Electricians who work on low-voltage switchboards must be able to see that a three-phase supply is disconnected before they touch the busbars. They need a three-pole knife disconnector with a central handle, mounted upright in a dry, locked indoor cabinet. The supply enters at the top.

The upstream breaker is always opened first, so the disconnector never switches load. One person works it with one hand, all poles move together, and it must not fall closed. The handle must be insulated from live parts. The moving part must come off for cleaning without unbolting the busbars.

The cabinet fixes these interfaces:
- Poles are 80 mm apart. Each conductor is a 50 mm flat bar or a cable lug, held by one M12 bolt.
- Four M10 socket screws, 284 mm apart across and 165 mm in height, are driven from the front into an earthed panel.
- The frame's bonding lead ends in an M10 lug.

| Subject | Target or limit |
|---|---|
| Volume | 5,000 a year |
| Rating | 1,000 V AC, 50 Hz, 630 A continuous |
| Fault withstand, IEC 60947-3 | 17 kA for 1 s |
| Terminal temperature rise | 60 K at most |
| Clearance / creepage, between poles and to earth | 14 / 16 mm at least |
| Open gap in each pole | 25 mm at least |
| Hand force, contacts greased | 200 N at most |
| Push against either end of travel | 250 N without damage |
| Width × height, without handle | 340 × 300 mm at most |
| Height with handle, closed | 430 mm at most |
| Depth from panel, closed / while swinging | 240 / 450 mm at most |
| Mass | 7 kg at most |

# The design

## What the fault and the hand ask for

I size for a 17 kA fault, with a first peak of 34 kA. Neighbouring poles 80 mm apart then push with 2 × 10⁻⁷ × 34,000² / 0.08 = 2,900 N/m, or about 780 N over a 270 mm pole.

For the hand I take 300 N instead of 250 N, because dry contacts could need about that much. The middle of the grip ends up 257 mm from the hinge, so the stops must take 77 Nm. One pole may land before the others and carry it alone.

## Three small bases on two rods

One base for all poles would be about 220 mm wide. I want its terminal nuts in pockets that open sideways, with a wall towards the earthed panel, and a mould slide cannot reach those of the middle pole. I use three identical insulators, each 60 mm wide, with 20 mm spacers between them on two M6 tie rods 165 mm apart.

The insulators are glass-polyester BMC, a thermoset that will not soften under warm terminals. Steel side plates close the stack, with phenolic barriers between them and the live copper. The feet sit under the rod nuts. Their open slots take the panel screws, whose 16 mm heads pass the rod ends with 1 mm to spare.

## Two blades astride a tongue

A single 40 × 6 mm blade between sprung jaws would carry the same current. But the jaws and their springs would sit on the upper contact, which stays live when the switch is open. I use two 40 × 3 mm blades that straddle a 4 mm tongue, so the springs leave with the moving part. Parallel currents also pull the two blades together in a fault.

At the pin holes the pair has 2 × 3 × (40 − 5.1) = 209 mm², or 3.0 A/mm². The tongue's tenon has 45 × 4 = 180 mm², or 3.5 A/mm². The terminal plate, 50 × 4 mm, carries 3.15 A/mm² between tongue and terminal hole.

Two wire clips per pole press four raised spots onto the upper tongue, with an estimated 110 N each. Off the tongue the blades close onto copper shims, leaving about 3 mm between spots. The tongue's nose is therefore bevelled to 2 mm, so that it enters and spreads them.

## Current through the hinge

A braid across each hinge would need two more joints per pole and would flex at every operation. Instead, a raised ring on each blade bears on the lower tongue. Six small disc springs on the M6 hinge bolt, squeezed 0.22 mm each, should give about 650 N. The 1.3 mm total squeeze keeps that force from vanishing with a little wear.

## Lever and travel

Breaking out takes 12 spots × 110 N × 0.15 × 85.5 mm = 17 Nm, plus about 4 Nm at the hinges. At 257 mm that is about 82 N. Closing also has to spread the blades, and I estimate 150 N. A lever below about 193 mm would put that over the 200 N limit.

The knife opens 75 degrees. A 90 degree throw would widen the gap at the blades, but the 32 mm between upper and lower terminal plates would still be the shortest break. Open, the blades lean 71 degrees forward of vertical, so their weight pulls them further open.

When closing, each arm's back edge meets the tongue's nose. When opening, a collared pin between the blades lands in a cradle in the lower tongue, 20 mm from the hinge. There 77 Nm becomes 3,860 N, or 1,290 N a pole. On 5.0 × 4 mm of cradle that is 65 MPa when shared and 193 MPa if one pole takes it all. Hence the tongues are hard copper.

## Keeping the hand off 1,000 V

The three drive arms are live. A steel crossbar would need insulating sleeves at every arm, so the bar itself is phenolic laminate, 30 × 25 mm. The arm bolts' heads are sunk in it and covered with epoxy. The handle bracket has its own bolts, halfway between poles.

The arms are 3 mm S355 steel. If one carries the whole 300 N, bending at its upper pin is 300 × 206 mm / 287 mm³ = 215 MPa. A flange folded from the arm itself would be far weaker: 300 N × 108 mm = 32 Nm, on two 7 mm strips 16 mm apart beside its bolt slot, would put 2,000 N on each and could bend them. The gap between the blades keeps the arm too thin for that.

So each arm carries the bar on a separate angle of 5 mm S355, 30 mm wide like the bar and welded to the arm above the blades. The 32 Nm twists the angle's upper leg. With 0.3 × 30 × 5² = 225 mm³ that is about 145 MPa in shear, where this steel yields at about 205 MPa. At the two welds, 23 mm apart, the moment is 300 N × 130 mm = 39 Nm, or 1,700 N each. On 20 × 2 mm of weld that is 43 MPa. The upper legs point to the right, which puts bar and handle 13 mm right of the middle pole.

## Making 5,000 a year

Plates, tongues, blades, shims and flat steel pieces are stamped, each in one thickness. Angles, feet, earth tab and bracket are also bent in the die, with an inside radius of one thickness. Each arm is welded to its angle before zinc plating, and its pin holes are reamed afterwards for a press fit. Insulators and handle are compression moulded, so they have draft and are cored out. The clips are wire, bent soft and then hardened. Laminate pieces are sawn or routed and drilled, which needs only plain outlines and flat counterbores.

Bolts, nuts, washers, tie rods, plain pins and hinge springs are bought in standard sizes, with the rods cut to length.

## Order of assembly

Each tongue is pushed into its plate, riveted behind, caulked in front and soldered. Square nuts slide into the insulator, and the terminals are bolted on from the front. Poles, spacers, barriers and side plates are stacked on the rods, followed by feet, earth tab and nuts.

Each knife is built on its arm, which already has its angle: clips held open, then shims, blades and stop pin, then the two pressed pins. The greased knives go over their tongues and the hinge bolts are set. The potted crossbar joins the arms, and the handle follows on its bracket. Undoing the three hinge bolts later frees the whole moving part.

## Against the targets

**Interfaces: met.** Pitch is 80 mm, terminal holes are 14 mm, the slots accept screws at 284 × 165 mm, and an M10 earth bolt is fitted.

**Rating and temperature rise: to be tested.** I estimate up to 60 µΩ a pole, so 3 × 630² × 60 µΩ = 71 W, and a rise near 50 K.

**Fault withstand: not met until a latch is fitted, then to be tested.** Only friction keeps the switch closed. With the blades drawn together by the current, I estimate 24 Nm of holding moment against 19 Nm at the first peak. Blades thrown open would draw an arc, so a latch must hold the crossbar closed without help from friction and release under the hand on the grip. Its strength, and its insulation from the live arms, are still to be worked out. The tin under the contact spots may melt; if the test shows that, the upper tongues need silver there instead.

**Clearance and creepage: met.** The tightest clearance is about 15 mm, from a terminal plate's edge round the barrier to a foot. The shortest creepage is about 19 mm, from a terminal plate to a tie rod. Both rely on the epoxy staying bonded in the crossbar, because the handle screw ends only about 10 mm above the middle arm bolt's live head. Bars and lugs must lie on the front of the plates: behind an outer one, a bar could come within about 12 mm of the side plate, so the fitting instructions have to rule that out.

**Open gap: met,** 32 mm between plates and 45 mm at the blades.

**Hand force: to be tested,** 150 N expected. It depends on the grease being renewed.

**Push at the stops: to be tested.** The stresses worked out above, in arm, angle, welds and cradle, are acceptable at 300 N, but a pole landing alone may mark its cradle. If it does, collar and cradle must be made larger. The handle bracket and the lower terminals' fixings carry the same push and are still to be worked out.

**Size: met.** The frame is 301 × 270 mm. Closed, the height with handle is 381 mm and the depth 215 mm. The handle swings out to 403 mm.

**Mass: met.** The pieces add up to about 5.85 kg, and I state 6.2 kg. Plates and blades alone are about 212 cm³ × 8.9 g/cm³ = 1.9 kg.

Two compromises remain. The blades float on pins with 0.1 mm of play, which lets the grip rock about 3 mm. The thin earth tab only bonds the frame, so fault current to earth relies on the bolted panel. The buyer has yet to confirm that the panel may carry it; otherwise each side plate needs a heavier earth tab of its own, because only the two M6 rods join them.

One device is still missing from the model that follows. It holds up its release:
- the latch for the closed switch

design.py (build123d, millimetres) builds the pieces and their assembly, and ends with product, the parts list, where each made piece names the folder of its shop programs. Its other words: bodies: what moves as one, the first standing still; joins: how the copies of a body hold; joints: a tree, each at 0 in the pose drawn; holds_by: the pair that keeps a setting, or hand, or load; stops: copies that meet at the end of a range; order: each copy with the way it comes from, and how far; show: about six seconds of the product at work; stands: false if it is held, hung or bolted down; mounted: what a wall, door or bench holds; in_place: wound, tied or threaded where it sits; yearly: how many are made in a year; spec: the ratings, loads, sizes and flows of such a product.

FILE: design.py
"""Three-pole knife disconnector, 630 A, 1000 V, with a central handle; drawn closed."""
from math import cos, radians, sin, tan

from build123d import *


PITCH, HEIGHT = 80, 270
MID = HEIGHT / 2
POLES = (-PITCH, 0, PITCH)
CLEAR = {5: 5.5, 6: 6.6, 8: 9, 10: 11}  # clearance holes, ISO 273
STEEL, CORNER, DRAFT = 3, 2, 1  # steel strip, corner radius of stampings, draft of mouldings

# Frame: everything is stacked on two tie rods; the right end repeats the left
ROD_D, ROD_PITCH, ROD_Y, ROD_L = 6, 165, 22, 266
INS_L, INS_W = 190, 60
INS_D, PAD_L, EAR_D, SHAFT_D, ROD_HOLE = 36, 150, 26, 21, 6.4
WALL, WEB, POCKET_L, POCKET_AT = 6, 4, 50, 45  # side pockets for the terminal nuts
TRAP_W, TRAP_H, TRAP_L, TRAP_PLAY = 14, 7, 22, 0.2  # ribs that hold each square nut under its hole
SPACER, SPACER_L = 25, PITCH - INS_W
BARRIER_W, BARRIER_T, BARRIER_CUT = 48, 3, 5
SIDE_L, SIDE_W, SIDE_CUT, SIDE_HOLE = 185, 32, 9, 13
FOOT_W, FOOT_OUT, FOOT_BACK = 32, 32, 29
FOOT_SLOT, FOOT_SLOT_FROM = 13, 20  # open slot; M10 socket screws 284 apart and their key pass the rods' ends
LEG_W, LEG_FRONT, LEG_CUT, LEG_FLARE = 24, 14, 7, (17, 21)
TAB_T, TAB_W, TAB_UP, TAB_DROP, TAB_OUT, EARTH_AT = 1.5, 26, 12, 32, 34, 19
EARTH_OPEN = 2.8  # rise of the earth bolt's spring washer until a lug is fitted

# Terminals, measured from the plate's inner end
PLATE_L, PLATE_W, PLATE_T, PLATE_R = 119, 50, 4, 1
BUS_HOLE, BUS_END = 14, 17  # one M12 bolt for a 50 mm bar or a cable lug
FIXING_X, FIXING_YS = 17.5, (15.5, 43.5)
FIXINGS = [(x, y) for x in (-FIXING_X, FIXING_X) for y in FIXING_YS]
TONGUE_T, ROOT_FROM, ROOT_TO, KNEE = 4, 5, 55, 17
TENON_L, TENON_AT = 45, (ROOT_FROM + ROOT_TO) / 2  # a push fit in the plate, with a shoulder at each end
TAIL, RIVET_OVER, RIVET_H = 1.8, 1, 1.2  # the tenon's tail is upset into a head behind the plate
RECESS_L, RECESS_W, RECESS_DEEP = 50, 9, 2  # room for that head in the insulator
DENTS, DENT_L, DENT_AT, DENT_R, DENT_DEEP, BEAD_R = (15, 32.5, 50), 10, 3.1, 2, 0.8, 1.4  # caulking marks
BEVEL, BEVEL_ANGLE = 1, 8  # lead-in of the contact tongue
PIVOT_OUT, PIVOT_AT, PIVOT_HOLE = 44.5, 32.5, 6.2
EYE_FRONT, EYE_DOWN, EYE_CORNER = 23, 12.5, 15
EYE_BACK, EYE_UP, EYE_R = 6, 16, 12  # the hinge tongue keeps its full height up to the stop pin's path
PIVOT = (0, -PIVOT_OUT, PLATE_L - PIVOT_AT)

# Knife, measured from the pivot: x forward, y along the blade
LEAN, THROW = 4, 75  # closed it leans toward the base
BLADE_L, BLADE_W, BLADE_T, BLADE_TAIL, BLADE_CUT, BLADE_R = 115, 40, 3, 15, 10, 3
EMBOSS, RING_D, SPOT_D, SPOT_R = 0.5, 20, 3.5, 1.5  # raised contact faces with rounded rims
SPOTS = (78, 93)
PIN_D, PIN_L, PIN_HOLE, PINS = 5, 12, 5.1, [(10, 37.5), (10, 52.5)]
PIN_SEAT = 4.98  # reamed in the arm, for a press fit
STOP_PIN_AT = 20  # stop pin, loose in both blades
COLLAR_D, COLLAR_L = 6.5, 4.2  # its collar keeps it between them
SEAT_SLOPE, LIP_R = 50, 0.8  # open stop: the collar lands in a cradle of its own radius in the hinge tongue
BLADE_OUT = TONGUE_T / 2 + EMBOSS + BLADE_T
SHIM_W, SHIM_L, SHIM_T = 18, 30, 0.6  # 0.4 clear of the closed blade
FINGER_FRONT, FINGER_END = 18, 15  # the shim's finger keeps the open blades apart under the clips
DISH_D, DISH_FLAT, DISH_T, DISH_H = 25, 13.5, 1, 2.6  # the large disc spreads the hinge springs' force
SPRING_D, SPRING_BORE, SPRING_T, SPRING_FREE = 12.5, 6.2, 0.7, 1  # hinge spring, DIN 2093 A 12.5
SPRINGS, SQUEEZE = 3, 0.22  # in series on each side; eight flats of the nut give 1.3 mm and 650 N
SPRING_H = SPRING_FREE - SQUEEZE
WIRE, CLIP_R, CLIP_AT, CLIP_CHAMFER = 3, 14.5, 11.5, 0.3
TIP_R = CLIP_R - BLADE_OUT + EMBOSS  # the clip's tips stand square on the floors of their pits
CLIP_FREE = 8  # its back is bent so many degrees further than it sits: 1.45 mm a leg, 110 N
CLIP_HOLE, CLIP_HOLES = 6, [(CLIP_AT + CLIP_R, y) for y in SPOTS]
ARM_BACK, ARM_TOE, ARM_FRONT = 18, 25, 44
ARM_FOOT, ARM_WAIST, ARM_HIP, ARM_KNEE = 27.5, 54, 78, 107.5
STOP_AT, STOP_L, STOP_SLANT = 100, 35, 17  # closed stop: the arm's back on the tongue's nose
STOP = Pos(ARM_BACK, STOP_AT) * Rot(Z=-STOP_SLANT)
NOSE = Pos(PIVOT_OUT, PIVOT[2] + PLATE_L - HEIGHT) * Rot(Z=LEAN) * STOP
CRANK, NECK_L, NECK_TOP, ARM_BOLT = 28, 39, 28, 13
ANGLE_T, ANGLE_FROM, ANGLE_OUT = 5, 6, 22  # welded to the arm's neck, it carries the crossbar
NECK_W = (ARM_FRONT - ARM_BACK) * cos(radians(CRANK))
NECK = Pos((ARM_FRONT + ARM_BACK) / 2, ARM_KNEE) * Rot(Z=-CRANK)

# Crossbar and handle
BAR_L, BAR_W, BAR_H, SINK_D, SINK_DEEP, PLUG_DOWN = 205, 30, 25, 22, 12, 0.5
HAT_L, HAT_W, HAT_T, HAT_H, HAT_TOP, HAT_ANGLE, HAT_SLOT = 100, 25, 3, 21, 23, 70, 8
HANDLE_L, BOSS_D, GUARD_D, GUARD_FROM, GUARD_TO = 110, 28, 58, 7, 14
GRIP_D, TOP_D, BORE_D, HANDLE_R = 28.5, 38.5, 21, 3
FLOOR, FLOOR_D = 12.5, 19  # seat of the handle screw

# Standard parts
FLATS = {5: 8, 6: 10, 8: 13, 10: 16}
HEAD = {5: 3.5, 6: 4, 8: 5.3, 10: 6.4}
NUT, JAM_NUT, SQUARE_NUT = {6: 5.2, 8: 6.8, 10: 8.4}, 3, 4
CAP_D, CAP_KEY, CAP_SOCKET = 13, 6, 4.4  # head of ISO 4762 M8
WASHER = {5: (5.3, 10, 1), 6: (6.4, 12, 1.6), 8: (8.4, 16, 1.6), 10: (10.5, 20, 2)}
SPLIT = {5: (5.1, 9.2, 1.2), 6: (6.1, 11.8, 1.6), 8: (8.1, 14.8, 2), 10: (10.2, 18.1, 2.2)}
UP = (Align.CENTER, Align.CENTER, Align.MIN)


def moved(place, *points):
    return [tuple((place * Pos(*p)).position)[:2] for p in points]


def mirrored(*half):
    return [*half, *[(-x, y) for x, y in reversed(half)]]


def octagon(length, y0, y1, cut):
    return mirrored((length / 2 - cut, y0), (length / 2, y0 + cut), (length / 2, y1 - cut), (length / 2 - cut, y1))


def nose(y):
    """A point of the contact tongue's front edge."""
    return NOSE.position.X + (y - NOSE.position.Y) * tan(radians(STOP_SLANT - LEAN)), y


def root(depth):
    """A tongue's outline from its knee round the tenon; each corner carries its radius."""
    tenon = [(x, TENON_AT + y, 0) for y, x in mirrored((TENON_L / 2, 0), (TENON_L / 2, -depth))]
    return [(KNEE, ROOT_TO, CORNER), (0, ROOT_TO, 0), *tenon, (0, ROOT_FROM, 0)]


def arm_outline(neck):
    """The arm up to a height on its neck."""
    return [(0, ARM_FOOT), (ARM_TOE, ARM_FOOT), (ARM_TOE, ARM_WAIST), (ARM_FRONT, ARM_HIP), (ARM_FRONT, ARM_KNEE),
            *moved(NECK, (NECK_W / 2, neck), (-NECK_W / 2, neck)),
            (ARM_BACK, ARM_KNEE), *moved(STOP, (0, 0), (0, -STOP_L)), (0, ARM_WAIST)]


# Outlines of the flat pieces; a tongue's corners carry their radius
PLATE = mirrored((PLATE_W / 2, 0), (PLATE_W / 2, PLATE_L))
TIP = [(*nose(y), CORNER) for y in (ROOT_FROM, NOSE.position.Y)]
EYE_TOP, EYE_END, SEAT_RISE = PIVOT_AT - EYE_UP, PIVOT_OUT + EYE_FRONT, tan(radians(SEAT_SLOPE))
SEAT_X = PIVOT_OUT + STOP_PIN_AT * sin(radians(THROW - LEAN))
SEAT_Y = PIVOT_AT - STOP_PIN_AT * cos(radians(THROW - LEAN)) + COLLAR_D / 2 / cos(radians(SEAT_SLOPE))
EYE = [(PIVOT_OUT - EYE_BACK, ROOT_FROM, CORNER), (PIVOT_OUT - EYE_BACK, EYE_TOP, COLLAR_D / 2),
       (SEAT_X - (SEAT_Y - EYE_TOP) / SEAT_RISE, EYE_TOP, EYE_R), (SEAT_X, SEAT_Y, COLLAR_D / 2),
       (EYE_END, SEAT_Y - (EYE_END - SEAT_X) * SEAT_RISE, LIP_R), (EYE_END, PIVOT_AT + EYE_DOWN, EYE_CORNER)]
BLADE = mirrored((BLADE_W / 2 - BLADE_CUT, -BLADE_TAIL), (BLADE_W / 2, BLADE_CUT - BLADE_TAIL),
                 (BLADE_W / 2, BLADE_L - BLADE_TAIL))
SHIM = [*moved(Pos(BLADE_W / 2, ARM_FOOT), (-SHIM_W, SHIM_L), (-SHIM_W, 0), (0, 0), (0, SHIM_L)),
        (FINGER_FRONT, ARM_FOOT + SHIM_L), (FINGER_FRONT, STOP_AT - FINGER_END),
        *moved(STOP, (0, -FINGER_END), (0, -STOP_L))]
BARRIER = octagon(INS_L, INS_D / 2 - BARRIER_W, INS_D / 2, BARRIER_CUT)
SIDE = octagon(SIDE_L, -SIDE_W / 2, SIDE_W / 2, SIDE_CUT)
LEG = [(LEG_W / 2 - LEG_CUT, -LEG_FRONT), (LEG_W / 2, LEG_CUT - LEG_FRONT),
       (LEG_W / 2, LEG_FLARE[0]), (FOOT_W / 2, LEG_FLARE[1])]
RODS = [(ROD_PITCH / 2, 0), (-ROD_PITCH / 2, 0)]
STOP_PIN = [(r, z) for z, r in mirrored((-BLADE_OUT, 0), (-BLADE_OUT, PIN_D / 2),
                                        (-COLLAR_L / 2, PIN_D / 2), (-COLLAR_L / 2, COLLAR_D / 2))]

# Middle lines (y, z) of the bent strips; the inside radius is one thickness
FOOT_LINE = [(-LEG_FRONT, STEEL / 2), (FOOT_BACK - STEEL / 2, STEEL / 2), (FOOT_BACK - STEEL / 2, FOOT_OUT)]
TAB_LINE = [(-TAB_UP, TAB_T / 2), (TAB_DROP - TAB_T / 2, TAB_T / 2), (TAB_DROP - TAB_T / 2, TAB_OUT)]
ANGLE_LINE = [(ANGLE_FROM, (STEEL + ANGLE_T) / 2), (NECK_L - ANGLE_T / 2, (STEEL + ANGLE_T) / 2),
              (NECK_L - ANGLE_T / 2, -ANGLE_OUT)]
HAT_BASE = HAT_TOP / 2 + (HAT_H - HAT_T) / tan(radians(HAT_ANGLE))
HAT_LINE = mirrored((-HAT_L / 2, HAT_T / 2), (-HAT_BASE, HAT_T / 2), (-HAT_TOP / 2, HAT_H - HAT_T / 2))


def rounded(points, radius=CORNER):
    with BuildSketch() as sketch:
        Polygon(*points, align=None)
        fillet(sketch.vertices(), radius)
    return sketch.sketch


def bent_strip(line, thickness, width):
    with BuildPart() as strip:
        with BuildSketch(Plane.YZ):
            with BuildLine():
                FilletPolyline(*line, radius=1.5 * thickness)
            trace(line_width=thickness)
        extrude(amount=width / 2, both=True)
    return strip.part


def nut_trap():
    """Two ribs with lips, on a wall at y = 0: the nut slides in along z until it lies under its hole."""
    with BuildPart() as trap:
        with BuildSketch():
            Rectangle(TRAP_W, 2 * TRAP_H)
        extrude(amount=TRAP_L, taper=DRAFT / 2)
        nut_end = FIXING_X - FLATS[5] / 2 - TRAP_PLAY - WEB / 2
        for width, height, end in ((FLATS[5], SQUARE_NUT, nut_end), (CLEAR[5], TRAP_H, WEB)):
            with BuildSketch(Plane.XY.offset(TRAP_L)):
                Rectangle(width + 2 * TRAP_PLAY, 2 * (height + 2 * TRAP_PLAY))
            extrude(amount=end - TRAP_L, taper=DRAFT / 2, mode=Mode.SUBTRACT)
    return trap.part


def insulator_cores():
    """Nut pockets, rod holes, and the hole for the shaft of a side drive, from one side."""
    flare = tan(radians(DRAFT)) * INS_W / 2
    trap = nut_trap()
    with BuildPart() as cores:
        with BuildSketch(Plane.XY.offset(INS_W / 2)):
            with GridLocations(2 * POCKET_AT, 0, 2, 1):
                RectangleRounded(POCKET_L, INS_D - 2 * WALL, CORNER)
        extrude(amount=-(INS_W - WEB) / 2, taper=DRAFT / 2)
        with Locations([(s * (MID - PLATE_L + y), WALL - INS_D / 2, WEB / 2) for y in FIXING_YS for s in (1, -1)]):
            add(trap, mode=Mode.SUBTRACT)
        for at, d in (((0, 0), SHAFT_D), *[(rod, ROD_HOLE) for rod in RODS]):
            with Locations(at):
                Cone(d / 2, d / 2 + flare, INS_W / 2, align=UP)
    return cores.part


def make_insulator():
    with BuildPart() as body:
        with BuildSketch():
            for length, depth in ((INS_L, EAR_D), (PAD_L, INS_D)):
                end = (length - tan(radians(DRAFT)) * depth) / 2
                Polygon(*mirrored((end, -depth / 2), (length / 2, 0), (end, depth / 2)), align=None)
        extrude(amount=INS_W / 2)
        add(insulator_cores(), mode=Mode.SUBTRACT)
        mirror(about=Plane.XY)
        with BuildSketch(Plane.XZ.offset(INS_D / 2 - WALL - 1)):
            with Locations([(s * (MID - PLATE_L + y), x) for x, y in FIXINGS for s in (1, -1)]):
                Circle(CLEAR[5] / 2)
        extrude(amount=2 * WALL, taper=-DRAFT, mode=Mode.SUBTRACT)
        with BuildSketch(Plane.XZ.offset(INS_D / 2)):
            with GridLocations(2 * (MID - PLATE_L + TENON_AT), 0, 2, 1):
                RectangleRounded(RECESS_L, RECESS_W, CORNER)
        extrude(amount=-RECESS_DEEP, taper=DRAFT, mode=Mode.SUBTRACT)
    return body.part


def make_spacer():
    with BuildPart() as spacer:
        Box(SPACER, SPACER, SPACER_L)
        Hole(CLEAR[6] / 2)
    return spacer.part


def make_barrier():
    with BuildPart() as barrier:
        extrude(rounded(BARRIER), BARRIER_T)
        Hole(SIDE_HOLE / 2)
        with Locations(RODS):
            Hole(CLEAR[6] / 2)
    return barrier.part


def make_side_plate():
    """One rod is screwed through it, so that the nut there clamps foot and earth tab against steel alone."""
    with BuildPart() as plate:
        extrude(rounded(SIDE), STEEL)
        Hole(SIDE_HOLE / 2)
        for rod, d in zip(RODS, (ROD_D, CLEAR[ROD_D])):  # the first is tapped
            with Locations(rod):
                Hole(d / 2)
    return plate.part


def make_foot():
    with BuildPart() as foot:
        add(bent_strip(FOOT_LINE, STEEL, FOOT_W))
        extrude(rounded(mirrored(*LEG, (FOOT_W / 2, 2 * FOOT_BACK))), FOOT_OUT, mode=Mode.INTERSECT)
        fillet(foot.edges().filter_by(Axis.Y).group_by(Axis.Z)[-1], CORNER)
        Hole(CLEAR[6] / 2)
        with BuildSketch(Plane.XZ.offset(-FOOT_BACK)):
            SlotCenterPoint((0, FOOT_OUT), (0, FOOT_SLOT_FROM), FOOT_SLOT)
        extrude(amount=STEEL, mode=Mode.SUBTRACT)
    return foot.part


def make_earth_tab():
    with BuildPart() as tab:
        add(bent_strip(TAB_LINE, TAB_T, TAB_W))
        fillet(tab.edges().filter_by(Axis.Y).group_by(Axis.Z)[-1], CORNER)
        fillet(tab.edges().filter_by(Axis.Z).group_by(Axis.Y)[0], CORNER)
        Hole(CLEAR[6] / 2)
        with Locations(Pos(0, TAB_DROP, EARTH_AT) * Rot(X=90)):
            Hole(CLEAR[10] / 2)
    return tab.part


def pierced_plate():
    with BuildPart() as plate:
        extrude(rounded(PLATE, PLATE_R), PLATE_T)
        with Locations(FIXINGS):
            Hole(CLEAR[5] / 2)
        with Locations((0, PLATE_L - BUS_END)):
            Hole(BUS_HOLE / 2)
    return plate.part


def make_terminal_plate():
    """As caulked on its tongue: each dent throws up a bead against it."""
    marks = [Pos(0, y, PLATE_T) * Rot(Z=turn) * Pos(TONGUE_T / 2) for y in DENTS for turn in (0, 180)]
    with BuildPart() as plate:
        add(pierced_plate())
        for places, length in ((marks, DENT_L), ([Pos(0, ROOT_TO, PLATE_T) * Rot(Z=90)], TONGUE_T - 1)):
            with Locations(places):
                Cylinder(BEAD_R, length, rotation=(90, 0, 0))
                with Locations((DENT_AT, 0, DENT_R - DENT_DEEP)):
                    Cylinder(DENT_R, length, rotation=(90, 0, 0), mode=Mode.SUBTRACT)
        for z, length in ((0, TENON_L), (PLATE_T, ROOT_TO - ROOT_FROM)):
            with Locations((0, TENON_AT, z)):
                Box(TONGUE_T, length, PLATE_T, align=UP, mode=Mode.SUBTRACT)
    return plate.part


def tongue(front):
    """As riveted into its plate."""
    outline = root(PLATE_T) + front
    with BuildPart() as body:
        with BuildSketch() as sketch:
            Polygon(*[p[:2] for p in outline], align=None)
            for x, y, radius in outline[:1] + front:
                fillet(sketch.vertices().sort_by_distance((x, y, 0))[0], radius)
        extrude(amount=TONGUE_T / 2, both=True)
        with Locations((-PLATE_T - RIVET_H / 2, TENON_AT)):
            Box(RIVET_H, TENON_L + 2 * RIVET_OVER, TONGUE_T + 2 * RIVET_OVER)
        fillet(body.edges().group_by(Axis.X)[0], RIVET_OVER)
    return body.part


def make_contact_tongue():
    run = BEVEL / tan(radians(BEVEL_ANGLE))
    with BuildPart() as contact:
        add(tongue(TIP))
        with BuildSketch(NOSE * Rot(X=90)):
            Polygon((-run, TONGUE_T / 2), (0, TONGUE_T / 2 - BEVEL), (0, TONGUE_T / 2), align=None)
            mirror(about=Plane.XZ)
        extrude(amount=ROOT_TO, both=True, mode=Mode.SUBTRACT)
    return contact.part


def make_hinge_tongue():
    with BuildPart() as hinge:
        add(tongue(EYE))
        with Locations((PIVOT_OUT, PIVOT_AT)):
            Hole(PIVOT_HOLE / 2)
    return hinge.part


def make_blade(hand):
    """The pits behind the contact spots seat the tips of the clips."""
    with BuildPart() as blade:
        extrude(rounded(BLADE, BLADE_R), BLADE_T)
        for y, d in ((0, RING_D), *[(y, SPOT_D) for y in SPOTS]):
            for z, mode in ((BLADE_T, Mode.ADD), (0, Mode.SUBTRACT)):
                with Locations((0, y, z)):
                    Cone(d / 2 + EMBOSS, d / 2, EMBOSS, align=UP, mode=mode)
        fillet(blade.edges().group_by(Axis.Z)[-1], SPOT_R)
        Hole(PIVOT_HOLE / 2)
        with Locations((0, STOP_PIN_AT), *[(hand * x, y) for x, y in PINS]):
            Hole(PIN_HOLE / 2)
    return blade.part


def make_left_blade():
    return make_blade(-1)


def make_right_blade():
    return make_blade(1)


def make_shim():
    with BuildPart() as shim:
        extrude(rounded(SHIM, SHIM_T), SHIM_T / 2, both=True)
        with Locations(PINS):
            Hole(PIN_HOLE / 2)
    return shim.part


def make_stop_pin():
    with BuildPart() as pin:
        with BuildSketch(Plane.XZ):
            Polygon(*STOP_PIN, align=None)
        revolve(axis=Axis.Z)
        fillet(pin.edges().filter_by(GeomType.CIRCLE), 0.2)
    return pin.part


def make_drive_arm():
    with BuildPart() as arm:
        extrude(rounded(arm_outline(NECK_TOP)), STEEL / 2, both=True)
        with Locations(PINS):
            Hole(PIN_SEAT / 2)
        with Locations(CLIP_HOLES):
            Hole(CLIP_HOLE / 2)
    return arm.part


def make_arm_angle():
    """It lies on the arm's left face; its upper leg passes over the arm's top to the right."""
    with BuildPart() as angle:
        add(bent_strip(ANGLE_LINE, ANGLE_T, BAR_W))
        fillet(angle.edges().filter_by(Axis.Y).group_by(Axis.Z)[0], CORNER)
        fillet(angle.edges().filter_by(Axis.Z).group_by(Axis.Y)[0], CORNER)
        with Locations(Pos(0, NECK_L, -ARM_BOLT) * Rot(X=90)):
            Hole(CLEAR[8] / 2)
    return angle.part


def make_spring_clip():
    with BuildPart() as clip:
        with BuildLine():
            back = CenterArc((0, 0), CLIP_R, 0, 90)
            leg = Line(back @ 1, (TIP_R - CLIP_AT, CLIP_R))
            JernArc(leg @ 1, leg % 1, TIP_R, 90)
        with BuildSketch(Plane(back @ 0, z_dir=back % 0)):
            Circle(WIRE / 2)
        sweep()
        chamfer(clip.faces().filter_by(GeomType.PLANE).sort_by(Axis.X)[0].edges(), CLIP_CHAMFER)
        mirror(about=Plane.XZ)
    return clip.part


def make_disc_spring():
    bore, flat, rim = CLEAR[6] / 2, DISH_FLAT / 2, DISH_D / 2
    with BuildPart() as disc:
        with BuildSketch(Plane.XZ):
            Polygon((bore, DISH_H - DISH_T), (flat, DISH_H - DISH_T), (rim, 0),
                    (rim, DISH_T), (flat, DISH_H), (bore, DISH_H), align=None)
        revolve(axis=Axis.Z)
    return disc.part


def make_hinge_spring():
    """As fitted."""
    bore, rim = SPRING_BORE / 2, SPRING_D / 2
    with BuildPart() as disc:
        with BuildSketch(Plane.XZ):
            Polygon((bore, SPRING_H - SPRING_T), (rim, 0), (rim, SPRING_T), (bore, SPRING_H),
                    align=(Align.NONE, Align.CENTER))
        revolve(axis=Axis.Z)
    return disc.part


def make_crossbar():
    with BuildPart() as bar:
        Box(BAR_L, BAR_W, BAR_H, align=UP)
        with Locations([(x, 0, BAR_H) for x in POLES]):
            CounterBoreHole(CLEAR[8] / 2, SINK_D / 2, SINK_DEEP)
        with Locations([Pos(s * PITCH / 2) * Rot(X=180) for s in (-1, 1)]):  # heads of the bracket bolts
            CounterBoreHole(CLEAR[8] / 2, SINK_D / 2, SINK_DEEP)
    return bar.part


def make_plug():
    """Resin cast over the live head of an arm bolt."""
    _, washer_d, washer_t = WASHER[8]
    with BuildPart() as plug:
        Cylinder(SINK_D / 2, SINK_DEEP - PLUG_DOWN, align=UP)
        Cylinder(washer_d / 2, washer_t, align=UP, mode=Mode.SUBTRACT)
        add(Pos(Z=washer_t) * hexagon(8, HEAD[8]), mode=Mode.SUBTRACT)
    return plug.part


def make_handle_bracket():
    with BuildPart() as hat:
        add(bent_strip(HAT_LINE, HAT_T, HAT_W))
        ends = hat.edges().filter_by(Axis.Z).group_by(Axis.Y)
        fillet(ends[0] + ends[-1], CORNER)
        with BuildSketch():
            Circle(CLEAR[8] / 2)
            with GridLocations(0, PITCH - HAT_SLOT, 1, 2):
                SlotCenterToCenter(HAT_SLOT, CLEAR[8], rotation=90)
        extrude(amount=HAT_H, mode=Mode.SUBTRACT)
    return hat.part


def make_handle():
    slope = (GUARD_D - GRIP_D) / 2 * tan(radians(3 * DRAFT))
    with BuildPart() as handle:
        with BuildSketch(Plane.XZ) as section:
            Polygon((CLEAR[8] / 2, 0), (BOSS_D / 2, 0), (BOSS_D / 2, GUARD_FROM - slope), (GUARD_D / 2, GUARD_FROM),
                    (GUARD_D / 2, GUARD_TO), (GRIP_D / 2, GUARD_TO + slope), (TOP_D / 2, HANDLE_L),
                    (BORE_D / 2, HANDLE_L), (FLOOR_D / 2, FLOOR), (CLEAR[8] / 2, FLOOR), align=None)
            fillet(section.vertices().filter_by(lambda v: v.X > BORE_D / 2), HANDLE_R)
            fillet(section.vertices().sort_by_distance((BORE_D / 2, HANDLE_L, 0))[0], HANDLE_R / 2)
        revolve(axis=Axis.Z)
    return handle.part


def hexagon(m, height):
    with BuildPart() as body:
        Cylinder(FLATS[m] * 0.58, height, align=UP)
        chamfer(body.edges().filter_by(GeomType.CIRCLE), FLATS[m] * 0.085)
        with BuildSketch():
            RegularPolygon(FLATS[m] / 2, 6, major_radius=False)
        extrude(amount=height, mode=Mode.INTERSECT)
    return body.part


def make_bolt(m, length):
    with BuildPart() as bolt:
        Cylinder(m / 2, length, rotation=(180, 0, 0), align=UP)
        chamfer(bolt.edges().sort_by(Axis.Z)[0], 0.6)
        add(hexagon(m, HEAD[m]))
    return bolt.part


def make_handle_screw(m, length):
    with BuildPart() as screw:
        Cylinder(m / 2, length, rotation=(180, 0, 0), align=UP)
        Cylinder(CAP_D / 2, m, align=UP)
        with BuildSketch(Plane.XY.offset(m)):
            RegularPolygon(CAP_KEY / 2, 6, major_radius=False)
        extrude(amount=-CAP_SOCKET, mode=Mode.SUBTRACT)
    return screw.part


def make_square_nut(m):
    with BuildPart() as nut:
        Box(FLATS[m], FLATS[m], SQUARE_NUT, align=UP)
        Hole(m / 2)
    return nut.part


def make_nut(m, height):
    with BuildPart() as nut:
        add(hexagon(m, height))
        Hole(m / 2)
    return nut.part


def make_washer(bore, outside, thickness, split=False):
    with BuildPart() as washer:
        Cylinder(outside / 2, thickness, align=UP)
        Hole(bore / 2)
        if split:
            Box(outside, 0.8, thickness, align=Align.MIN, mode=Mode.SUBTRACT)
    return washer.part


def make_open_washer(bore, outside, thickness):
    with BuildPart() as washer:
        with BuildLine():
            Helix(EARTH_OPEN / 0.98, EARTH_OPEN, bore / 2)
        with BuildSketch(Plane.XZ):
            with Locations((bore / 2, 0)):
                Rectangle((outside - bore) / 2, thickness, align=Align.MIN)
        sweep(is_frenet=True)
    return washer.part


def make_pin(d, length, end=Align.MIN):
    with BuildPart() as pin:
        Cylinder(d / 2, length, align=(Align.CENTER, Align.CENTER, end))
        chamfer(pin.edges().filter_by(GeomType.CIRCLE), d / 10)
    return pin.part


def on(places, piece, lift=0):
    return [place * Pos(Z=lift) * piece for place in places]


def washers(m):
    """Height of a plain and a spring washer."""
    return WASHER[m][2] + SPLIT[m][2]


if __name__ == "__main__":
    flip = Rot(X=180)
    stack = Pos(0, ROD_Y, MID) * Rot(Y=-90)
    ends = [stack * turn * Pos(Z=PITCH + INS_W / 2) for turn in (Rot(), Rot(Y=180))]
    feet = [end * Pos(*rod, BARRIER_T + STEEL) for end in ends for rod in RODS]
    rod_seats = [foot * Pos(Z=STEEL + (TAB_T if foot is feet[0] else 0)) for foot in feet]
    tab = feet[0] * Pos(Z=STEEL) * Rot(Z=90)
    earth = tab * Pos(0, TAB_DROP, EARTH_AT) * Rot(X=-90)

    plates = [Pos(x, 0, MID) * Rot(90, 0, turn) * Pos(Y=MID - PLATE_L) for x in POLES for turn in (0, 180)]
    fixings = [plate * Pos(*at) for plate in plates for at in FIXINGS]
    grip = PLATE_T + WALL + (INS_W / 2 - FIXING_X) * tan(radians(DRAFT / 2))
    pockets = [at * Pos(Z=-grip) * flip for at in fixings]

    knives = [Pos(x) * Pos(PIVOT) * Rot(90 - LEAN, -90, 0) for x in POLES]
    cheeks = [knife * turn * Pos(Z=BLADE_OUT) for knife in knives for turn in (Rot(), flip)]
    springs = [cheek * Pos(Z=DISH_H + (n + 0.5) * SPRING_H) * Rot(X=180 * n)
               for n in range(SPRINGS) for cheek in cheeks]
    crowns = [cheek * Pos(Z=DISH_H + SPRINGS * SPRING_H) for cheek in cheeks]
    clips = [knife * Pos(CLIP_AT, y) * Rot(X=90) for knife in knives for y in SPOTS]
    lock_seats = [seat * Pos(Z=washers(6)) for seat in rod_seats] + [crowns[i] for i in (1, 2, 4)]
    bar = knives[1] * NECK * Pos(0, NECK_L, -ARM_BOLT) * Rot(-90, 0, 90)
    handle = bar * Pos(Z=BAR_H + HAT_H)
    sinks = [bar * Pos(x, 0, BAR_H - SINK_DEEP) for x in POLES]
    sinks += [bar * Pos(s * PITCH / 2, 0, SINK_DEEP) * flip for s in (-1, 1)] + [handle * Pos(Z=FLOOR)]
    nut_seats = [bar * Pos(x, 0, -ANGLE_T) * flip for x in POLES]
    nut_seats += [bar * Pos(s * PITCH / 2, 0, BAR_H + HAT_T) for s in (-1, 1)] + [handle * Pos(Z=-HAT_T) * flip]

    assembly = Compound(children=[
        *on([Pos(x) * stack for x in POLES], make_insulator()),  # Insulator
        *on([stack * Pos(*rod, s * PITCH / 2) for s in (1, -1) for rod in RODS], make_spacer()),  # Spacer
        *on(ends, make_barrier()),  # Barrier
        *on(ends, make_side_plate(), BARRIER_T),  # Side plate
        *on(feet, make_foot()),  # Foot
        *on([stack * Pos(*rod) for rod in RODS], make_pin(ROD_D, ROD_L, Align.MAX), ROD_L / 2),  # Tie rod
        *on(rod_seats, make_washer(*WASHER[6])),  # Washer M6
        *on(rod_seats, make_washer(*SPLIT[6], True), WASHER[6][2]),  # Spring washer M6
        *on(lock_seats, make_nut(6, NUT[6])),  # Nut M6
        *on(lock_seats, make_nut(6, JAM_NUT), NUT[6]),  # Jam nut
        tab * make_earth_tab(),  # Earth tab-1
        earth * Pos(Z=-TAB_T) * flip * make_bolt(10, 30),  # Earth bolt-1
        *on([earth, earth * Pos(Z=WASHER[10][2])], make_washer(*WASHER[10])),  # Washer M10
        earth * Pos(Z=2 * WASHER[10][2]) * make_open_washer(*SPLIT[10]),  # Spring washer M10-1
        earth * Pos(Z=WASHER[10][2] + washers(10) + EARTH_OPEN) * make_nut(10, NUT[10]),  # Earth nut-1
        *on(plates, make_terminal_plate(), -PLATE_T),  # Terminal plate
        *on([plate * Rot(Y=-90) for plate in plates[::2]], make_contact_tongue()),  # Contact tongue
        *on([plate * Rot(Y=-90) for plate in plates[1::2]], make_hinge_tongue()),  # Hinge tongue
        *on(fixings, make_washer(*WASHER[5])),  # Washer M5
        *on(fixings, make_washer(*SPLIT[5], True), WASHER[5][2]),  # Spring washer M5
        *on(fixings, make_bolt(5, 20), washers(5)),  # Bolt M5
        *on(pockets, make_square_nut(5)),  # Nut M5
        *on(knives, make_drive_arm()),  # Drive arm
        *on([knife * NECK for knife in knives], make_arm_angle()),  # Arm angle
        *on([knife * Rot(Y=180) for knife in knives], make_left_blade(), -BLADE_OUT),  # Left blade
        *on(knives, make_right_blade(), -BLADE_OUT),  # Right blade
        *on([knife * Pos(Z=s * (STEEL + SHIM_T) / 2) for knife in knives for s in (1, -1)], make_shim()),  # Shim
        *on([knife * Pos(*at) for knife in knives for at in PINS], make_pin(PIN_D, PIN_L), -PIN_L / 2),  # Pin
        *on([knife * Pos(Y=STOP_PIN_AT) for knife in knives], make_stop_pin()),  # Stop pin
        *on(clips, make_spring_clip()),  # Spring clip
        *on(cheeks, make_disc_spring()),  # Disc spring
        *on(springs, make_hinge_spring()),  # Hinge spring
        *on([crowns[i] for i in (0, 3, 5)], make_bolt(6, 35)),  # Hinge bolt
        bar * make_crossbar(),  # Crossbar-1
        bar * Pos(Z=BAR_H) * Rot(Z=90) * make_handle_bracket(),  # Handle bracket-1
        handle * make_handle(),  # Handle-1
        *on(sinks[:5], make_bolt(8, 35), WASHER[8][2]),  # Bolt M8
        *on(sinks[5:], make_handle_screw(8, 30), WASHER[8][2]),  # Handle screw
        *on(nut_seats + sinks, make_washer(*WASHER[8])),  # Washer M8
        *on(nut_seats, make_washer(*SPLIT[8], True), WASHER[8][2]),  # Spring washer M8
        *on(nut_seats, make_nut(8, NUT[8]), washers(8)),  # Nut M8
        *on(sinks[:3], make_plug()),  # Plug
    ])

MADE = {
    "Insulator": ("BMC", "#b4b0b2 plastic"),
    "Spacer": ("G10 laminate", "#bfa36f plastic"),
    "Barrier": ("phenolic laminate", "#5a2622 plastic"),
    "Side plate": ("steel DC01", "zinc steel"),
    "Foot": ("steel DC01", "zinc steel"),
    "Earth tab": ("steel DC01", "zinc steel"),
    "Terminal plate": ("copper ETP", "tin"),
    "Contact tongue": ("copper ETP", "tin"),
    "Hinge tongue": ("copper ETP", "tin"),
    "Drive arm": ("structural steel S355", "zinc steel"),
    "Arm angle": ("structural steel S355", "zinc steel"),
    "Left blade": ("copper ETP", "copper"),
    "Right blade": ("copper ETP", "copper"),
    "Shim": ("copper ETP", "copper"),
    "Stop pin": ("cold-heading steel C10C", "zinc steel"),
    "Spring clip": ("spring steel", "zinc steel"),
    "Disc spring": ("spring steel", "zinc steel"),
    "Crossbar": ("phenolic laminate", "#54322c plastic"),
    "Handle bracket": ("structural steel S355", "zinc steel"),
    "Handle": ("BMC", "#e2e2dc plastic"),
    "Plug": ("cast epoxy", "#d5dae0 plastic"),
}
BOUGHT = {
    "Tie rod": f"ROD M6x{ROD_L}", "Jam nut": "ISO4035 M6",
    "Earth bolt": "ISO4017 M10x30", "Earth nut": "ISO4032 M10",
    "Bolt M5": "ISO4017 M5x20", "Bolt M8": "ISO4017 M8x35",
    "Handle screw": "ISO4762 M8x30", "Pin": f"ISO2338 {PIN_D}x{PIN_L}",
    **{f"Nut M{m}": f"ISO4032 M{m}" for m in (6, 8)},
    **{f"Washer M{m}": f"ISO7089 M{m}" for m in WASHER},
}
pieces = {name: {"folder": name.lower().replace(" ", "_"), "material": material, "finish": finish}
          for name, (material, finish) in MADE.items()}
pieces |= {name: {"bought": size, "finish": "zinc steel"} for name, size in BOUGHT.items()}
pieces |= {f"Spring washer M{m}": {"bought": f"spring lock washer DIN 127 B M{m}", "material": "spring steel",
                                   "finish": "zinc steel"} for m in SPLIT}
pieces["Nut M5"] = {"bought": "square nut DIN 557 M5", "material": "steel", "finish": "zinc steel",
                    "threads": [{"male": False, "d": 5, "pitch": 0.8, "from": [0, 0, 0], "to": [0, 0, SQUARE_NUT]}]}
pieces["Hinge spring"] = {"bought": f"disc spring DIN 2093 A {SPRING_D}, free height {SPRING_FREE} mm",
                          "material": "spring steel", "finish": "zinc steel"}
pieces["Hinge bolt"] = {"bought": "hexagon bolt with plain shank ISO 4014 M6x35, 8.8", "material": "steel",
                        "finish": "zinc steel",
                        "threads": [{"male": True, "d": 6, "pitch": 1, "from": [0, 0, -17], "to": [0, 0, -35]}]}
for name in ("Terminal plate", "Contact tongue", "Hinge tongue"):
    pieces[name]["set"] = True

LEFT, RIGHT, FRONT, BACK, ABOVE, BELOW = (-1, 0, 0), (1, 0, 0), (0, -1, 0), (0, 1, 0), (0, 0, 1), (0, 0, -1)
BLADE_WAY = Vector(ABOVE).rotate(Axis.X, -LEAN)
GRIP_WAY = Vector(ABOVE).rotate(Axis.X, CRANK - LEAN)
TONGUES = [f"{kind} tongue-{p}" for p in (1, 2, 3) for kind in ("Contact", "Hinge")]


def copies(names, numbers):
    return [f"{name}-{n}" for name in names.split(", ") for n in numbers]


def put(names, numbers, way, travel=40):
    """One step for each of the named pieces."""
    return [{"put": copies(name, numbers), "from": way, "travel": travel} for name in names.split(", ")]


def fit(group, way, travel):
    return {"put": [f"@{group}"], "from": way, "travel": travel}


def pole_steps(p):
    bolts = range(8 * p - 7, 8 * p + 1)
    return [{"put": [f"Insulator-{p}"]},
            *put("Nut M5", [*bolts[:2], *bolts[6:]], LEFT), *put("Nut M5", bolts[2:6], RIGHT),
            *[fit(f"terminal {n}", FRONT, 20) for n in (2 * p - 1, 2 * p)],
            *put("Washer M5, Spring washer M5, Bolt M5", bolts, FRONT)]


def knife_steps(p):
    """The clips are turned through the arm; a spreader holds them open until shims and blades are pinned."""
    pair, out, pivot = (2 * p - 1, 2 * p), Vector(RIGHT).cross(BLADE_WAY), Vector(POLES[p - 1], *PIVOT[1:])
    turn = {"at": pivot + out * (CLIP_AT + WIRE / 4), "axis": BLADE_WAY, "angle": 180}
    swing = {"at": pivot + BLADE_WAY * (sum(SPOTS) / 2) + Vector(RIGHT) * BLADE_OUT, "axis": out, "angle": 3.2}
    return [{"put": [f"Drive arm-{p}"]}, *put("Arm angle", [p], LEFT),
            *[{"put": [f"Spring clip-{n}"], "turn": turn, "from": -out, "travel": 40} for n in pair],
            *put("Shim", pair, -out), *put("Left blade", [p], -out, 60), *put("Stop pin", [p], RIGHT),
            {"put": [f"Right blade-{p}"], "turn": swing, "from": -out, "travel": 60}, *put("Pin", pair, LEFT)]


def end_steps(s, way):
    pair = (2 * s - 1, 2 * s)
    return [*put("Foot", pair, way), *([fit("earth", way, 40)] if way == LEFT else []),
            *put("Washer M6, Spring washer M6, Nut M6, Jam nut", pair, way)]


product = {
    "name": "Three-pole knife disconnector",
    "yearly": 5000,
    "pieces": pieces,
    # Blades and shims float on the pins; off the tongue, each blade closes by 0.5 mm at its spots
    "bodies": {"frame": [], "knives": [
        *copies("Crossbar, Handle bracket, Handle, Handle screw", [1]), *copies("Bolt M8", range(1, 6)),
        *copies("Drive arm, Arm angle, Left blade, Right blade, Stop pin, Hinge bolt, Plug", (1, 2, 3)),
        *copies("Shim, Pin, Spring clip, Disc spring, Spring washer M8, Nut M8", range(1, 7)),
        *copies("Hinge spring", range(1, 6 * SPRINGS + 1)),
        *copies("Washer M8", range(1, 13)), *copies("Nut M6, Jam nut", (5, 6, 7))]},
    "joins": [*[[name, f"Terminal plate-{n}", how] for n, name in enumerate(TONGUES, 1)
                for how in ("stake", "solder")],  # riveted and caulked; the soft solder only seals and conducts
              *[[f"Arm angle-{p}", f"Drive arm-{p}", "weld"] for p in (1, 2, 3)],
              *[[f"Pin-{n + 1}", f"Drive arm-{n // 2 + 1}", "press"] for n in range(6)],
              *[[f"Spring clip-{n + 1}", f"{hand} blade-{n // 2 + 1}", "snap"]
                for n in range(6) for hand in ("Left", "Right")],  # the tips drop into pits and stay sprung
              *[[f"Plug-{p}", "Crossbar-1", "glue"] for p in (1, 2, 3)]],  # cast in place, it bonds itself
    "joints": [{"name": "throw", "type": "hinge", "on": "frame", "moves": "knives", "at": PIVOT, "axis": RIGHT,
                "range": [0, THROW], "holds_by": ["Left blade-2", "Hinge tongue-2"]}],
    "stops": [{"joint": "throw", "at": 0, "between": ["Drive arm-2", "Contact tongue-2"]},
              {"joint": "throw", "at": THROW, "between": ["Stop pin-2", "Hinge tongue-2"]}],
    "order": [
        *[{"group": f"terminal {n}", "steps": [{"put": [name]}, *put("Terminal plate", [n], BACK)]}
          for n, name in enumerate(TONGUES, 1)],
        *[{"group": f"pole {p}", "steps": pole_steps(p)} for p in (1, 2, 3)],
        {"group": "earth", "steps": [{"put": ["Earth tab-1"]}, *put("Earth bolt", [1], ABOVE),
                                     *put("Washer M10", [1], BELOW), *put("Washer M10", [2], BELOW),
                                     *put("Spring washer M10, Earth nut", [1], BELOW)]},
        *[{"group": f"side {s}", "steps": [{"put": [f"Side plate-{s}"]}, *put("Tie rod, Barrier", [s], way, ROD_L)]}
          for s, way in ((1, RIGHT), (2, LEFT))],
        {"put": ["@side 1"]}, fit("pole 1", RIGHT, ROD_L), *put("Spacer", (1, 2), RIGHT, ROD_L),
        fit("pole 2", RIGHT, ROD_L), *put("Spacer", (3, 4), RIGHT, ROD_L), fit("pole 3", RIGHT, ROD_L),
        fit("side 2", RIGHT, ROD_L), *end_steps(1, LEFT), *end_steps(2, RIGHT),
        *[{"group": f"knife {p}", "steps": knife_steps(p)} for p in (1, 2, 3)],
        # Tongues, rings and spots get a film of contact grease: closing then takes about 150 N at the grip
        *[fit(f"knife {p}", FRONT, 80) for p in (1, 2, 3)],
        *put("Disc spring", (1, 3, 5), LEFT, 20), *put("Disc spring", (2, 4, 6), RIGHT, 20),
        *[step for n in range(6 * SPRINGS) for step in put("Hinge spring", [n + 1], RIGHT if n % 2 else LEFT, 20)],
        *put("Hinge bolt", [1], LEFT, 36), *put("Hinge bolt", (2, 3), RIGHT, 36),
        *put("Nut M6, Jam nut", [5], RIGHT, 18), *put("Nut M6, Jam nut", (6, 7), LEFT, 18),
        {"group": "crossbar", "steps": [{"put": ["Crossbar-1"]}, *put("Washer M8", (7, 8, 9), GRIP_WAY),
                                        *put("Bolt M8", (1, 2, 3), GRIP_WAY),
                                        {"put": copies("Plug", (1, 2, 3)), "in_place": "poured"}]},
        fit("crossbar", GRIP_WAY, 40), *put("Washer M8, Spring washer M8, Nut M8", (1, 2, 3), -GRIP_WAY, 20),
        {"group": "handle", "steps": [{"put": ["Handle-1"]}, *put("Washer M8", [12], GRIP_WAY, HANDLE_L),
                                      *put("Handle screw", [1], GRIP_WAY, 130), *put("Handle bracket", [1], -GRIP_WAY),
                                      *put("Washer M8, Spring washer M8, Nut M8", [6], -GRIP_WAY)]},
        fit("handle", GRIP_WAY, 40), *put("Washer M8", (10, 11), -GRIP_WAY), *put("Bolt M8", (4, 5), -GRIP_WAY),
        *put("Washer M8, Spring washer M8, Nut M8", (4, 5), GRIP_WAY),
    ],
    "show": [{"move": {"throw": THROW}, "seconds": 2.5}, {"move": {"throw": THROW}, "seconds": 1},
             {"move": {"throw": 0}, "seconds": 2.5}],
    "stands": False,
    "mounted": [f"Foot-{n}" for n in (1, 2, 3, 4)],
    "spec": {"volts": 1000, "amps": 630, "hz": 50, "ka": 17, "ip": 0,
             "watts_lost": 72,  # at up to 60 micro-ohms a pole
             "grams": 6200,
             "loads": [{"joint": "throw", "newtons": 300}],
             # Each "lug" is a flat pad with a 14 mm hole, to which a bar or a cable lug is bolted
             "mates": [[f"Terminal plate-{n}", "lug M12"] for n in range(1, 7)] + [["Earth bolt-1", "stud M10"]]},
}
